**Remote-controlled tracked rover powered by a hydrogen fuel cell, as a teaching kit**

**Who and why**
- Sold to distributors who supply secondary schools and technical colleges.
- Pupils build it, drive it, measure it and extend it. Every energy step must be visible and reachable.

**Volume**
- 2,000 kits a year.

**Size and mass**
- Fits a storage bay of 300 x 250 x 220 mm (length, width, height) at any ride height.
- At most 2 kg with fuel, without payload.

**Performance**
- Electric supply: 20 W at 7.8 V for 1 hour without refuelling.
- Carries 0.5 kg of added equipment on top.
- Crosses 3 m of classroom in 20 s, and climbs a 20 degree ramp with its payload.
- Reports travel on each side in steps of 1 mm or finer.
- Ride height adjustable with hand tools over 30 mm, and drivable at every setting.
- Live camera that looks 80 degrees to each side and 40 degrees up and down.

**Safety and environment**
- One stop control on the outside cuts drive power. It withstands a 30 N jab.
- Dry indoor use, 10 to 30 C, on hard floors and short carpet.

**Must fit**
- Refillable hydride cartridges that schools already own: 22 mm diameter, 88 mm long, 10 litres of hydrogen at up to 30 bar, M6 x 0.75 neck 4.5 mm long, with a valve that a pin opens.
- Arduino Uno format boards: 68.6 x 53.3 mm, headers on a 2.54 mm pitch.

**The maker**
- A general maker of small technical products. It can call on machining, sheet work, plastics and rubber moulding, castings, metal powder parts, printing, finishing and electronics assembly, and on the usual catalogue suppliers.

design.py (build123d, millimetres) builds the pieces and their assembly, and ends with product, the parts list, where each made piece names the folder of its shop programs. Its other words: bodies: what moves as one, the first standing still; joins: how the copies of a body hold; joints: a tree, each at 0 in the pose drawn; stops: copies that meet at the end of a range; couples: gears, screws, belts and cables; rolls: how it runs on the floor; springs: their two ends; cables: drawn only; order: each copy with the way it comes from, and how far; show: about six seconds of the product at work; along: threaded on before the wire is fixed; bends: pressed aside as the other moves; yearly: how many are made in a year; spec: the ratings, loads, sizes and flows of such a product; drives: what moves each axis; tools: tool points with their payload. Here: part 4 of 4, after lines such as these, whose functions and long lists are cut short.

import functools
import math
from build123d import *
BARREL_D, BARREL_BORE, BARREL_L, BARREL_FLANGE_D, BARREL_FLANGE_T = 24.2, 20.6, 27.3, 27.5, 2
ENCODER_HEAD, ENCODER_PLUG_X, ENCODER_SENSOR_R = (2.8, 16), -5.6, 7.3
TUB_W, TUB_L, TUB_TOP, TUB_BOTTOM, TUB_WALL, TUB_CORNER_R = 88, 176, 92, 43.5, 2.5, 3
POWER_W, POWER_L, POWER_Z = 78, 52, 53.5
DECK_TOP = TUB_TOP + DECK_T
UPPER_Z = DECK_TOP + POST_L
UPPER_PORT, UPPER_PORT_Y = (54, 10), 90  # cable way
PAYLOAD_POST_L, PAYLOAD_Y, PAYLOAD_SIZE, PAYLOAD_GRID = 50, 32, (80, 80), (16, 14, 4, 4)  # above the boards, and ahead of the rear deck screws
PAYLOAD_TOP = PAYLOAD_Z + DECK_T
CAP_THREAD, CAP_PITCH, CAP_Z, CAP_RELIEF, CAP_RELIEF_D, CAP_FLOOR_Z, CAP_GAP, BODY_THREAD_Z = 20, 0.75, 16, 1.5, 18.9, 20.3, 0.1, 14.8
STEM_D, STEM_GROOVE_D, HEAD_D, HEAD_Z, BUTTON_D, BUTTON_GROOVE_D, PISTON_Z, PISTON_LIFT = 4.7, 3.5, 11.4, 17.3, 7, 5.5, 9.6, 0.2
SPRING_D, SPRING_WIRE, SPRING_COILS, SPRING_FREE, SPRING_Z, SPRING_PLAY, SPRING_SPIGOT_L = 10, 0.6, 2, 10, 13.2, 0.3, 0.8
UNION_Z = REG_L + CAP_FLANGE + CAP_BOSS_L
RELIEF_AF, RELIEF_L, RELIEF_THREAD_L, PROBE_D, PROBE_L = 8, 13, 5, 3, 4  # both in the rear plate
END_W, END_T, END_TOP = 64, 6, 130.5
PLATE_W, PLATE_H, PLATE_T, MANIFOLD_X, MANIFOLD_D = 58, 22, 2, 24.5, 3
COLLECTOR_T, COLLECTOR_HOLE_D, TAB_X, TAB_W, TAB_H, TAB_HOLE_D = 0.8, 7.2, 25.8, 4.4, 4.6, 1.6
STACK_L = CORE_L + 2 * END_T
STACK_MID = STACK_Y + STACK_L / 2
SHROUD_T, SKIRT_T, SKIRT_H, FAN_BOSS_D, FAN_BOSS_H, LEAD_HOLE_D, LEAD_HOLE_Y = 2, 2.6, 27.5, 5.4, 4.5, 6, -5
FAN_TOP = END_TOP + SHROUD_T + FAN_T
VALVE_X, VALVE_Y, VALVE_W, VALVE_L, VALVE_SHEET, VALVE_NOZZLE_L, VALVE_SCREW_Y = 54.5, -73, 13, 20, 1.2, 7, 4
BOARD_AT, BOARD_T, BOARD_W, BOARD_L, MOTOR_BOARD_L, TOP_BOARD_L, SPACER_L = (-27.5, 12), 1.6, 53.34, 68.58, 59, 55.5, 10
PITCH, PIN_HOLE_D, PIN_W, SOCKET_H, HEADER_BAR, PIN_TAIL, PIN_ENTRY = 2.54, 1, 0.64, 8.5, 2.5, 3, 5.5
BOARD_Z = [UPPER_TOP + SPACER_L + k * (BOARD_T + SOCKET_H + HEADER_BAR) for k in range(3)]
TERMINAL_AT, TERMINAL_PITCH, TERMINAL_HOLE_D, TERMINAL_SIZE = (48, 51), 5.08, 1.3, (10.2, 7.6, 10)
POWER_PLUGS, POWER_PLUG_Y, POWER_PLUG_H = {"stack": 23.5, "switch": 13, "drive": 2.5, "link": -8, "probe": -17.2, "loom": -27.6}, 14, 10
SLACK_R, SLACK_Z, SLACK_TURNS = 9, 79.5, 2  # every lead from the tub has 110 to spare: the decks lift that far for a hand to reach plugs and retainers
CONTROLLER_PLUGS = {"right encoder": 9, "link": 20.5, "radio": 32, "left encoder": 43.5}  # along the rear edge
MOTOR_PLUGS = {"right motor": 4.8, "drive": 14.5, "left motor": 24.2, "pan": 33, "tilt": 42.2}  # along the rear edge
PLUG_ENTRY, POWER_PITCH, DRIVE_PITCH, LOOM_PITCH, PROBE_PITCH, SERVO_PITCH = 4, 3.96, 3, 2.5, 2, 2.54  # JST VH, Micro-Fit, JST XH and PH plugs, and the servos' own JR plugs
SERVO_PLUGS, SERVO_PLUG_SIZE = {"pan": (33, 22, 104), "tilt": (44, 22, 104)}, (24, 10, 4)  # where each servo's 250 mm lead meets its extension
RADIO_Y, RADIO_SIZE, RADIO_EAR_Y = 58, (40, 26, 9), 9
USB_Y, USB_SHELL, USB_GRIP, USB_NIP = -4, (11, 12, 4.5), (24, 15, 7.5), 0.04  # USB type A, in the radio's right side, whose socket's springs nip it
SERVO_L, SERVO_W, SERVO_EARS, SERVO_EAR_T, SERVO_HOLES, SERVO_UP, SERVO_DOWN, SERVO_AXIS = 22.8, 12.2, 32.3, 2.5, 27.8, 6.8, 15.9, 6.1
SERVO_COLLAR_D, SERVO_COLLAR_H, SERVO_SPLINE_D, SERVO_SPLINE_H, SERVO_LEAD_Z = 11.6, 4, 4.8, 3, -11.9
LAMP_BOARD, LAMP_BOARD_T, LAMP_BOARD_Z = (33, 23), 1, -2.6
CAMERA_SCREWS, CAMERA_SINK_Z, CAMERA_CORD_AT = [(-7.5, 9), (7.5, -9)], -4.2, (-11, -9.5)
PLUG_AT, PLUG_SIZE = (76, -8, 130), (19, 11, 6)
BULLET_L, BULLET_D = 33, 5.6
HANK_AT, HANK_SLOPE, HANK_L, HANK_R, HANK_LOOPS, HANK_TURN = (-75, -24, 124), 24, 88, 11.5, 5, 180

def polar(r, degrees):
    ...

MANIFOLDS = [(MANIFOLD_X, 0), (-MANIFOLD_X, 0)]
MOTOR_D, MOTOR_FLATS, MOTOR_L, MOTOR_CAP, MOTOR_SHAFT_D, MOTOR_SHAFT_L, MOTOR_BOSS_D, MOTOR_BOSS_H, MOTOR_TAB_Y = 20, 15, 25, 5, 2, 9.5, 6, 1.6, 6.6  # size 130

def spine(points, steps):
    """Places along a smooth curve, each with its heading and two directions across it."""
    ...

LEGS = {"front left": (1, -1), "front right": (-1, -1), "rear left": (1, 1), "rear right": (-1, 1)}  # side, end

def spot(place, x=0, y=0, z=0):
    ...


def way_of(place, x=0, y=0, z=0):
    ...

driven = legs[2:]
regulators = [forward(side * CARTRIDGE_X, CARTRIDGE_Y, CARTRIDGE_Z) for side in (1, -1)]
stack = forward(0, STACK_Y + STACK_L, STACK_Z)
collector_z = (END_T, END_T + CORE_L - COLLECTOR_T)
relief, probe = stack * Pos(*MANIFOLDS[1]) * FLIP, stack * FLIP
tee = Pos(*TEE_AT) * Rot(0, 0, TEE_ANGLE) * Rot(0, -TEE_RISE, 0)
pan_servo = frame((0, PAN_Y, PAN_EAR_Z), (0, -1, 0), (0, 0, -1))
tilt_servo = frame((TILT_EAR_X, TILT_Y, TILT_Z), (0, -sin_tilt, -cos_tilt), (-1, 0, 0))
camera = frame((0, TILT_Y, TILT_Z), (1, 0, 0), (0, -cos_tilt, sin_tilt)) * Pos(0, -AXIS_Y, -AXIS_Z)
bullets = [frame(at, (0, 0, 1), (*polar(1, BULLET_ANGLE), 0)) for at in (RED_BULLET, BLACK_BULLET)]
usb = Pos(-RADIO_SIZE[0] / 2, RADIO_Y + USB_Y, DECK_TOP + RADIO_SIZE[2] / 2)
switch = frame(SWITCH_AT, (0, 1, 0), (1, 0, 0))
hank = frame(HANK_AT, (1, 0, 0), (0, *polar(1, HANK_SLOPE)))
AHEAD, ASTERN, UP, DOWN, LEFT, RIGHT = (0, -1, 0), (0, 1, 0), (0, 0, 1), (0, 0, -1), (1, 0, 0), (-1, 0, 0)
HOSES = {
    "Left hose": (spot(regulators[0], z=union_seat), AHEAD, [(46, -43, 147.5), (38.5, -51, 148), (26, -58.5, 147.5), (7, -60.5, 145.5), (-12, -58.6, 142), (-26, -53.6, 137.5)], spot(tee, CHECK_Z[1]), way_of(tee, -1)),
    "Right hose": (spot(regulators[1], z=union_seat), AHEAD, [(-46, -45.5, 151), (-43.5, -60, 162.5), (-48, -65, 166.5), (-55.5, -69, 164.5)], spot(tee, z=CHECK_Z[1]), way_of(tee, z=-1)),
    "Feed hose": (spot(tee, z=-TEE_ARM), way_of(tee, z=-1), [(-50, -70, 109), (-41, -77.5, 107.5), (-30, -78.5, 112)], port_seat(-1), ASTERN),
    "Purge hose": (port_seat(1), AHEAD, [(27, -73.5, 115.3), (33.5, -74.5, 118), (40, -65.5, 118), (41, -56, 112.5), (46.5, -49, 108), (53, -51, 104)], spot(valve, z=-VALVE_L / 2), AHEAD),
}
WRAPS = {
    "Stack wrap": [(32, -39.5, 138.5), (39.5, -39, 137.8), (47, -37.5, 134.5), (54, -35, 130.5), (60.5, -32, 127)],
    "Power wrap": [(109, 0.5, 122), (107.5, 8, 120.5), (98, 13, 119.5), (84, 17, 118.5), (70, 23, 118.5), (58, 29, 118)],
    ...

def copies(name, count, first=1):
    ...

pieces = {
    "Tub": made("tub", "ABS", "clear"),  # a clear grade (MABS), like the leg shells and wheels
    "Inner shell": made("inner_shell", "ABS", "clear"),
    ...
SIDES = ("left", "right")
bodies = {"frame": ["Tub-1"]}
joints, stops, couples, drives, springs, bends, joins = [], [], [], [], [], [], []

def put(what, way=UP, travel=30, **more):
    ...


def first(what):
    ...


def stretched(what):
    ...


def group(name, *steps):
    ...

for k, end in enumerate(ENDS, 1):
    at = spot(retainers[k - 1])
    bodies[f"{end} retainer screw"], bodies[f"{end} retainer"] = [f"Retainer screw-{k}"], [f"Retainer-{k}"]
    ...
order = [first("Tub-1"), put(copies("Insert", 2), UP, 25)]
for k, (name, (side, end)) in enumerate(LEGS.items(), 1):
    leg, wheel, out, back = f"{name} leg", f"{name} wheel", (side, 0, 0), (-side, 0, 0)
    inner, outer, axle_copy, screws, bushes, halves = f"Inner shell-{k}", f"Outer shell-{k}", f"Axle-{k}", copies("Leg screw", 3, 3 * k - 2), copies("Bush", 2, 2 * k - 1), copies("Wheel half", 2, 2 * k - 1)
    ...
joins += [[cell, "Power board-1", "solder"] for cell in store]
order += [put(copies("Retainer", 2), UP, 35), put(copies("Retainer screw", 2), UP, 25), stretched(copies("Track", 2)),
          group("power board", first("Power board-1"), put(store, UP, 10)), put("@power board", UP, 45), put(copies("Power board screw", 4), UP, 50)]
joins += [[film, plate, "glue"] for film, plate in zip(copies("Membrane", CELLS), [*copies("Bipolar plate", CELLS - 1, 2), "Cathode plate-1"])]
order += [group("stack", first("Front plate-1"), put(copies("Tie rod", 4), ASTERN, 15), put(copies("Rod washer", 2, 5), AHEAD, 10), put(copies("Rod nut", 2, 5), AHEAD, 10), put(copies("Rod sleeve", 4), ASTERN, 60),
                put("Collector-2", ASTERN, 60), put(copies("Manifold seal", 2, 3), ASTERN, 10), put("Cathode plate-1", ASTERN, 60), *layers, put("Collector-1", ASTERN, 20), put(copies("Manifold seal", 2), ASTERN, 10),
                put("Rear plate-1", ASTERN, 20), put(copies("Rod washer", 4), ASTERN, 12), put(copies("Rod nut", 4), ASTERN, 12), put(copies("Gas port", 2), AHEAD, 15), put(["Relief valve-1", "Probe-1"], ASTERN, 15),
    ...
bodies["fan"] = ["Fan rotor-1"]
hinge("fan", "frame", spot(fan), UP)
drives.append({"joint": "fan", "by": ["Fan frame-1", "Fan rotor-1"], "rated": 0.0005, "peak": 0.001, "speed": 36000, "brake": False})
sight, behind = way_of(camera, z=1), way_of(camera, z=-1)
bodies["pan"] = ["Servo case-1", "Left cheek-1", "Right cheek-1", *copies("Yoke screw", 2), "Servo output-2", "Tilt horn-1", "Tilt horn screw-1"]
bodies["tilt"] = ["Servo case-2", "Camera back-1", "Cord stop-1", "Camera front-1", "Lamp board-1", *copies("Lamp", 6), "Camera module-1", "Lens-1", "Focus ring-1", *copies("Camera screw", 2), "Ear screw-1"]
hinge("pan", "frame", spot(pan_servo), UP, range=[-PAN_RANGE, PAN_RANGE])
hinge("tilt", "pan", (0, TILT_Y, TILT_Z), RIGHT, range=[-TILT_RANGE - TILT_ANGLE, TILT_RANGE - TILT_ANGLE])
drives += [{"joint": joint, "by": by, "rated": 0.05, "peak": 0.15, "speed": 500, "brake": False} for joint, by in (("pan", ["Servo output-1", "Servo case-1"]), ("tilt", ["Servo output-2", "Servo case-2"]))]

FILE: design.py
joins += [[part, "Lamp board-1", "solder"] for part in (*copies("Lamp", 6), "Camera module-1")] + [["Focus ring-1", "Camera module-1", "glue"]]
order += [put(["Servo case-1", "Servo output-1", "Pan horn-1"], UP, 20), put(copies("Pan horn screw", 2), UP, 40),
          group("lamp board", first("Lamp board-1"), *[put(lamp_copy, sight, 10) for lamp_copy in copies("Lamp", 6)], put(["Camera module-1", "Lens-1"], sight, 15)),
          group("camera", first("Camera back-1"), put("Cord stop-1", sight, 10), put("@lamp board", sight, 10), put("Camera front-1", sight, 25), put(copies("Camera screw", 2), behind, 20), put("Focus ring-1", sight, 10),
                put(["Servo case-2", "Servo output-2", "Tilt horn-1"], behind, 20), put("Ear screw-1", RIGHT, 10), put("Right cheek-1", RIGHT, 25), put("Tilt horn screw-1", LEFT, 40)),
          {"put": ["@camera"], "path": [[-25, 0, 0], [0, 0, 40]]}, put("Left cheek-1", LEFT, 22), put(copies("Yoke screw", 2), RIGHT, 28), put(copies("Servo plug", 2)), put("USB plug-1", RIGHT, 13)]
joins.append(["USB plug-1", "Radio-1", "press"])  # held by the socket's springs

# Upper deck and boards
for size, count in (("Long", 8), ("Short", 6)):
    for k in (1, 2):
        socket_copy, stacker, bar, header = (f"{size} {part}-{k}" for part in ("socket", "stacker", "bar", "header"))
        joins += [[socket_copy, "Controller board-1", "solder"], [stacker, "Motor board-1", "solder"], [header, "Breakout board-1", "solder"], [stacker, socket_copy, "press"], [header, stacker, "press"]]  # the last two plug in, held by their contact springs
joins.append(["Terminal-1", "Breakout board-1", "solder"])
strips = lambda part: [f"{size} {part}-{k}" for size in ("Long", "Short") for k in (1, 2)]
order += [group("controller", first("Controller board-1"), put(strips("socket"), UP, 10), put(copies("Spacer screw", 4)), put(copies("Board spacer", 4), DOWN, 20)),
          group("upper deck", first("Upper deck-1"), put(copies("Clip", 2)), put(copies("Clip screw", 4)), put(copies("Clip nut", 4), DOWN, 12), put(copies("Clip foam", 2)),
                put(["Clip lining-1", "Clip lining-3"], RIGHT, 8), put(["Clip lining-2", "Clip lining-4"], LEFT, 8), put("@controller"), put(copies("Spacer nut", 4), DOWN, 12),
                put(copies("Payload post", 4)), put(copies("Payload screw", 4), DOWN, 12)),
          put("@upper deck", UP, 25), put(copies("Post screw", 4, 5)),
          group("motor board", first("Motor board-1"), put(strips("stacker"), UP, 15), put(strips("bar"), DOWN, 15)), put("@motor board"),
          group("breakout", first("Breakout board-1"), put(strips("header"), DOWN, 10), put("Terminal-1", UP, 10)), put("@breakout")]

# Regulators and cartridges
for k, side in enumerate(SIDES, 1):
    part = lambda name: f"{name}-{k}"
    piston_body, place = f"{side} piston", regulators[k - 1]
    bodies[piston_body] = [part(name) for name in ("Regulator piston", "Seat pad")]
    joints.append({"name": piston_body, "type": "slide", "on": "frame", "moves": piston_body, "at": spot(place, z=CAP_FLOOR_Z), "axis": ASTERN, "range": [0, PISTON_LIFT], "holds_by": "load"})
    stops += [{"joint": piston_body, "at": 0, "between": [part("Regulator piston"), part("Regulator cap")]}, {"joint": piston_body, "at": PISTON_LIFT, "between": [part("Seat pad"), part("Needle")]}]
    springs.append({"copy": part("Regulator spring"), "from": ["frame", spot(place, z=SPRING_Z)], "to": [piston_body, spot(place, z=HEAD_Z)]})
    bends += [[part(name), part("Regulator piston")] for name in ("Small diaphragm", "Large diaphragm")]
    joins += [[part("Needle"), part("Regulator body"), "press"], [part("Regulator cage"), part("Regulator cap"), "press"], [part("Seat pad"), part("Regulator piston"), "glue"], [part("Cartridge"), part("Clip"), "snap"]]
    joins += [[tape, part("Clip"), "glue"] for tape in (part("Clip foam"), *copies("Clip lining", 2, 2 * k - 1))]
    order += [group(piston_body, first(part("Regulator piston")), put(part("Seat pad"), ASTERN, 5), stretched([part("Large diaphragm")])),
              group(f"{side} capsule", first(part("Regulator cap")), put(f"@{piston_body}", ASTERN, 8), put(part("Regulator spring"), ASTERN, 10), put(part("Regulator cage"), ASTERN, 12), stretched([part("Small diaphragm")])),
              group(f"{side} supply", first(part("Regulator body")), put(part("Needle"), ASTERN, 12), put(f"@{side} capsule", AHEAD, 16),
                    put(part("Union"), AHEAD, 8), put(part("Neck seal"), ASTERN, 10), put([part("Cartridge"), part("Cartridge cap"), part("Cartridge valve")], ASTERN, 10)), put(f"@{side} supply", UP, 25)]
for hose, ends in zip(HOSES, (("Union-1", "Check valve-1"), ("Union-2", "Check valve-2"), ("Gas port-2", "Tee-1"), ("Gas port-1", "Valve frame-1"))):
    joins += [[f"{hose}-1", end, "press"] for end in ends]  # stretched over barbs, and at the unions held by their nuts
joins += [[check, "Tee-1", "press"] for check in copies("Check valve", 2)]  # by their luer cones
threaded = lambda name: {"put": [f"{name}-1"], "in_place": "threaded"}  # bent by hand and pushed on at both ends
joins += [[cover, "Main switch-1", "press"] for cover in copies("Tab sleeve", 2)]  # shrunk on
joins.append(["Main switch-1", "Switch bracket-1", "snap"])
order += [threaded("Purge hose"), threaded("Feed hose"), group("tee", first("Tee-1"), put("Check valve-1", way_of(tee, 1), 10), put("Check valve-2", way_of(tee, z=1), 10)),
          put("@tee", way_of(tee, z=1), 15), threaded("Left hose"), threaded("Right hose"), put("Payload deck-1"), put(copies("Payload screw", 4, 5)),
          {"put": [f"{name}-1" for name in WRAPS], "in_place": "wound"}, {"put": ["Cable tie-1"], "in_place": "tied"}]  # plugs, wraps and tie are held by their cables


def cable(d, finish, points, ends=("frame", "frame"), held=(1, 1)):
    """A cable through a row of points. So many at its start and at its end go with the bodies named; the rest lie on the frame."""
    points = [Vector(p) for p in points]
    chords = [(b - a).normalized() for a, b in zip(points, points[1:])]
    headings = [(a + b).normalized() for a, b in zip(chords[:1] + chords, chords + chords[-1:])]
    on = [ends[0]] * held[0] + ["frame"] * (len(points) - sum(held)) + [ends[1]] * held[1]
    cables.append({"d": d, "finish": finish, "through": [[body, tuple(p), tuple(h)] for body, p, h in zip(on, points, headings)]})


def beside(points, by, across=UP):
    """The way of a wire that lies beside a row of points: by is its distance across the row."""
    points, across, moved = [Vector(p) for p in points], Vector(across), []
    for before, at, after in zip(points[:1] + points, points, points[1:] + points[-1:]):
        heading = (after - before).normalized()
        across = (across - heading * across.dot(heading)).normalized()
        moved.append(at + across * by[0] + heading.cross(across) * by[1])
    return moved


def wrapped(name):
    return [at for at, *_ in spine(WRAPS[name], 2 * len(WRAPS[name]) - 2)]


def coil(start, end, y, r=SLACK_R):
    """Spare turns of a lead, round an axis across the tub. It comes down and goes on down at their rear, or with a negative r at their front."""
    steps = 8 * SLACK_TURNS
    return [(start + (end - start) * k / steps, y + r * math.cos(k * math.pi / 4), SLACK_Z - abs(r) * math.sin(k * math.pi / 4)) for k in range(steps + 1)]


def lane(plug):
    """Where a lead comes down through the lower deck, and where it leaves its spare turns."""
    x, spread = POWER_PLUGS[plug], {"link": 1.3, "probe": 2.4, "loom": 2.5}.get(plug, 3.4) * SLACK_TURNS / 2
    return x - math.copysign(spread, x), x + math.copysign(spread, x)


def into_tub(plug):
    return [(lane(plug)[0], POWER_PLUG_Y, z) for z in (DECK_TOP, TUB_TOP - 3)]


def into_pole(plug, pole, aside=0, outside=0):
    """Through the spare turns, and down into one pole of a plug of the power board."""
    start, end = lane(plug)
    return [*coil(start + aside, end + aside, POWER_PLUG_Y - SLACK_R, SLACK_R + outside), *[(POWER_PLUGS[plug] + pole, POWER_PLUG_Y, POWER_Z + BOARD_T + POWER_PLUG_H + z) for z in (PLUG_ENTRY / 2, -PLUG_ENTRY)]]


def up_to_board(plug):
    """Up through the upper deck, and forward into a plug at the rear edge of the controller or the motor board."""
    level, x, rear, y = (0, CONTROLLER_PLUGS[plug], BOARD_L, UPPER_PORT_Y + 1) if plug in CONTROLLER_PLUGS else (1, MOTOR_PLUGS[plug], MOTOR_BOARD_L, UPPER_PORT_Y + 3)
    x, edge, z = BOARD_AT[0] + x, BOARD_AT[1] + rear - PLUG_ENTRY, BOARD_Z[level] + BOARD_T + 2.4
    return [(x, y - 18, UPPER_Z - 9), (x, y - 9, UPPER_Z - 9), (x, y - 2.6, UPPER_Z - 6.4), (x, y, UPPER_Z), (x, y, z - 8), (x, y - 2.3, z - 2.3), (x, y - 8, z), (x, edge, z)]


# Stack, 7.8 V 2.6 A (13 V at rest) -> bullets -> load switch and blocking diode on the power board -> 4 A resettable fuse -> main switch -> bus.
# The store, six 10 F cells in series, helps the bus through a diode, and is charged through a switch of its own.
# The power board's controller reads the stack's voltage and, by the probe's lead, its temperature. It purges before it charges, paces the charge and the fan,
# takes the stack off load under 6.5 V or over 60 C, and tells the rover's controller through the link lead when it may drive.
# Bus, 6.5 to 13 V, 4.8 A for a start -> drive lead, plugs of 10 and 8.5 A -> two DRV8871 on the motor board (2.4 A each) -> 1.1 A resettable fuses -> left and right motor leads.
# 5 V 2 A from the power board's step-down converter -> fan, by a MOSFET and the loom plug; -> link lead -> controller, and by the headers and two extension leads to the servos.
# Purge valve: bus, pulsed to 6 V by a MOSFET on the power board, through the loom plug.
# Encoders: 5 V, ground and two inputs each, by flat cable to the controller. Camera and lamps: USB cord to the radio; radio: 5 V and serial data from the controller.
# The main switch is the stop: it takes stack and store off the bus, and the charge switch then opens too.
cables = []
RED, DARK, ORANGE, BROWN, GREY = "#c8281e plastic", "black plastic", "#e8801a plastic", "#5a2f1c plastic", "#8d8f93 plastic"
THICK, THIN, FLAT, CORD = 1.6, 1.1, 1, 3
lead_hole = Vector(TAB_X - 1, STACK_MID + LEAD_HOLE_Y, END_TOP + SHROUD_T / 2)
for finish, z, place, s in ((RED, collector_z[1], bullets[0], -1), (DARK, collector_z[0], bullets[1], 1)):
    tab = Vector(spot(stack, TAB_X, PLATE_H / 2 + TAB_H / 2, z + COLLECTOR_T / 2))
    rise = [lead_hole + p for p in ((0.3, s * 7.5, -4.7), (-0.5, s * 2.4, -2.6), (-0.5, s * 0.9, 2), (1.9, s * 0.85, 5.7))]
    cable(THICK, finish, [tab, *rise, *beside(wrapped("Stack wrap"), (0, -s * 0.85)), *[spot(place, z=z) for z in (0, 2, BULLET_L - 2, BULLET_L)],
                          *beside([(106, -4.5, 123), *wrapped("Power wrap"), (45, 32, 114), (30, 27, 110), (22, 17, 103), *into_tub("stack")], (0, -s * 0.85)), *into_pole("stack", s * POWER_PITCH / 2, s * 0.85)])
for finish, s, inward in ((RED, 1, (74.5, 38.5, 106.5)), (DARK, -1, (73, 33, 106.5))):
    cable(THICK, finish, [*[spot(switch, s * 3.5, 0, z) for z in (-17, -19)], inward, *beside([(72, 44.5, 103.5), *wrapped("Switch wrap"), (45, 48, 112), (20, 30, 114), (11, 17, 104), *into_tub("switch")], (s * 0.85, 0)),
                          *into_pole("switch", -s * POWER_PITCH / 2, -s * 0.85)])
    *rise, plug_at = up_to_board("drive")
    cable(THICK, finish, [*into_pole("drive", s * POWER_PITCH / 2, s * 0.85)[::-1], *beside([*into_tub("drive")[::-1], (-1, 17, 103), (-2.5, 28, 109), (-9, 54, 115), *rise], (s * 0.85, 0), LEFT), Vector(plug_at) + (s * DRIVE_PITCH / 2, 0, 0)])
fan_lead = [(7.5, -43.5, FAN_TOP + 0.6), (13, -44.6, FAN_TOP + 0.8), (19.8, -46.6, FAN_TOP + 1), (24, -49.6, 140.3), (26.8, -50, 136), (32, -46, 134), (35.5, -40, 131.6), (38.6, -34, 128.6)]
valve_lead = [(VALVE_X + VALVE_W / 2, VALVE_Y + 4.5, 99), (65.5, -64.6, 99.4), *wrapped("Valve wrap")[::-1], (40.6, -34, 126.2)]
for k, (finish, start, by) in enumerate(((RED, fan_lead, (0.6, 0.6)), (DARK, fan_lead, (0.6, -0.6)), (DARK, valve_lead, (-0.6, 0.6)), (DARK, valve_lead, (-0.6, -0.6)))):
    pole = [Vector(PLUG_AT) + (x * PLUG_SIZE[0] / 2, (k - 1.5) * PITCH, 0) for x in (-1, -0.8, 0.8, 1)]
    terminal = Vector(start[0]) + Vector(AHEAD) * math.copysign(TERMINAL_PITCH / 2, by[1])
    cable(THIN, finish, [terminal, *beside(start, (0, by[1]))[1:], *beside(wrapped("Fan wrap")[::-1], by), *pole,
                         *beside([*wrapped("Control wrap")[1:], (45, 40, 117), (5, 36, 119), (-17, 25, 112), (-24, 16.5, 103), *into_tub("loom")], by), *into_pole("loom", (k - 1.5) * LOOM_PITCH, *by)])
cable(FLAT, GREY, [*into_pole("link", 0)[::-1], *into_tub("link")[::-1], (-7, 17, 102), (-7.5, 28, 106), (-7.5, 54, 111), *up_to_board("link")])
for s in (1, -1):
    cable(FLAT, DARK, [*beside([spot(probe, z=PROBE_L), spot(probe, z=PROBE_L + 4), (-5, 5, 113), (-12, 11.5, 107), *into_tub("probe")], (s * FLAT / 2, 0), LEFT), *into_pole("probe", s * PROBE_PITCH / 2, s * FLAT / 2)])
radio_rear = RADIO_Y + RADIO_SIZE[1] / 2
radio_lead = up_to_board("radio")[3:]
cable(FLAT, GREY, [(radio_lead[0][0], y, z) for y, z in ((radio_rear, 100), (radio_rear + 8, 100), (87.5, 103.5), (91, 112))] + radio_lead)

# Each driven leg's wires leave its barrel, lie in spare turns behind the retainer, pass over it, and rise through both decks
for leg, side, name in zip(driven, (1, -1), SIDES):
    body_name = f"rear {name} leg"
    over = lambda x, spread, plug: [*coil(side * x, side * (x + spread), 70, -SLACK_R)[::-1], (side * x, 59, 85), (side * x, 52, 86.5), (side * x, 32, 85), (side * x, 22, 88), (side * x, 19.5, 95), (side * x, 24, 105), (side * x, 45, 110),
                                    *up_to_board(plug)]
    for finish, s in ((RED, 1), (DARK, -1)):
        tab = [spot(leg, x, s * side * y, -z) for x, y, z in ((0, MOTOR_TAB_Y, 26), (0.2, MOTOR_TAB_Y, 28.5), (2.5, MOTOR_TAB_Y - 1, 33.5))]
        cable(THIN, finish, [*tab, *beside([(side * 18, 55.5, 58), (side * 18.5, 60.5, 68), *over(14, 5, f"{name} motor")], (0.6 * s, 0), (side, 0, 0))], (body_name, "frame"), (3, 1))
    ribbon = [(ENCODER_PLUG_X, 0, 8), (ENCODER_PLUG_X - 0.6, 0, 5.6), (-8.4, 0, 2.6), (-8.9, 0, -2), (-8.9, 0, -14), (-8.9, 0, -BARREL_L), (-6.5, 0, -31.5), (1, 0, -33), (8, 0, -37)]
    cable(FLAT, GREY, [*[spot(leg, *p) for p in ribbon], (side * 12, 57.5, 55), (side * 9.5, 61, 66), *over(6, 2.6, f"{name} encoder")], (body_name, "frame"), (len(ribbon), 1))

# The servo leads hang in a loop beside the pedestal, then cross the lower deck
servo_starts = {
    "pan": [spot(pan_servo, SERVO_AXIS + x, 0, SERVO_LEAD_Z) for x in (-1, 1)] + [(0.4, -103.2, 134.6), (1.5, -106, 130), (4.5, -107, 123), (9, -106, 115.5)],
    "tilt": [spot(tilt_servo, SERVO_AXIS + x, 0, SERVO_LEAD_Z) for x in (-1, 2.5)] + [(9.2, -112.6, 127), (10, -109.5, 120.5)],
}
servo_ways = {
    "pan": [(15, -103.5, 108.5), (23.5, -96.5, 103), (35, -86, 101.5), (41.5, -73, 102), (41, -50, 102.5), (38.5, -27, 103), (36, -10, 112), (33.5, 3, 106)],
    "tilt": [(15, -106.5, 110), (24.5, -100, 103.5), (38, -87.5, 102), (44.5, -73, 102.5), (44.5, -50, 103), (43.5, -27, 104), (44, -10, 112), (44, 3, 106)],
}
for joint, start in servo_starts.items():
    *rise, plug_at = up_to_board(joint)
    plug = Vector(SERVO_PLUGS[joint])
    for finish, s in ((BROWN, 1), (RED, 0), (ORANGE, -1)):
        lead = beside([*start, *servo_ways[joint]], (s * THIN, 0), LEFT if joint == "pan" else AHEAD)
        pole = [plug + (s * SERVO_PITCH, y * SERVO_PLUG_SIZE[0] / 2, 0) for y in (-1, -0.8, 0.8, 1)]
        extension = beside([plug + (-2, 22, 1), (plug.X - 14, 61, 113), *rise], (s * THIN, 0), LEFT)
        cable(THIN, finish, [*lead, *pole[:2]], (joint, "frame"), (len(start) - 1, 1))
        cable(THIN, finish, [*pole[2:], *extension, Vector(plug_at) + (s * SERVO_PITCH, 0, 0)])

cord = [spot(camera, *CAMERA_CORD_AT, z) for z in (LAMP_BOARD_Z, -8)] + [(-12, -115.5, 132), (-17, -112, 121), (-27, -108, 110), (-50, -94, 103), (-72, -76, 103), (-84, -56, 109)]
for k in range(HANK_LOOPS):
    turn, reach = hank * Rot(0, 0, HANK_TURN + 180 * k / HANK_LOOPS), HANK_L / 2 - HANK_R - CORD * (HANK_LOOPS / 2 - k)
    loop = [(HANK_R, -reach / 2), (HANK_R, 0), *[(x, reach + z) for x, z in (polar(HANK_R, a) for a in range(0, 181, 45))], (-HANK_R, 0), *[(x, z - reach) for x, z in (polar(HANK_R, a) for a in range(180, 361, 45))]]
    cord += [spot(turn, x, 0, z) for x, z in (loop if k < HANK_LOOPS - 1 else loop[:2])]

cord += [(-68, 4, 123), (-67, 26, 115), (-64, 44, 105), *[spot(usb, -USB_GRIP[0] - x, y, z) for x, y, z in ((12, -1.5, 1), (4, 0, 0), (0, 0, 0))]]
cable(CORD, "black rubber", cord, ("tilt", "frame"), (3, 1))

product = {
    "name": "Fuel cell tracked rover",
    "yearly": 2000,
    "pieces": pieces,
    "bodies": bodies,
    "joins": joins,
    "joints": joints,
    "stops": stops,
    "couples": couples,
    "drives": drives,
    "springs": springs,
    "bends": bends,
    # It runs on its tracks, which turn with the wheels
    "rolls": {"along": AHEAD, "wheels": [[f"{name} wheel", f"Wheel half-{2 * k}"] for k, name in enumerate(LEGS, 1)]},
    "tools": [{"on": "Payload deck-1", "at": [0, PAYLOAD_Y, PAYLOAD_TOP], "payload_kg": 0.5}],
    "cables": cables,
    "order": order,
    "show": [
        {"light": True, "move": {"fan": 720, "pan": 55, "tilt": -35}, "seconds": 1.2},
        {"move": {"fan": 2160, "roll": 300, "pan": -40, "tilt": 25}, "seconds": 2.4},
        {"move": {"fan": 3600, "roll": 0, "pan": 0, "tilt": 0}, "seconds": 2.4},
    ],
    "spec": {
        "grams": 1675,
        "volts": 7.8,
        "watts": 20,
        "run_hours": 1,
        "loads": [{"in": f"Regulator body-{k}", "bar": 30} for k in (1, 2)] + [{"on": "Main switch-1", "newtons": 30, "way": RIGHT, "at": spot(switch, z=2)}],  # a hard jab at the stop
        "flows": [{"of": "hydrogen", "bar": 0.5, "in": spot(regulators[0], z=UNION_Z), "out": spot(stack, *MANIFOLDS[0], STACK_L), "bore": 0.3}],
    },
}
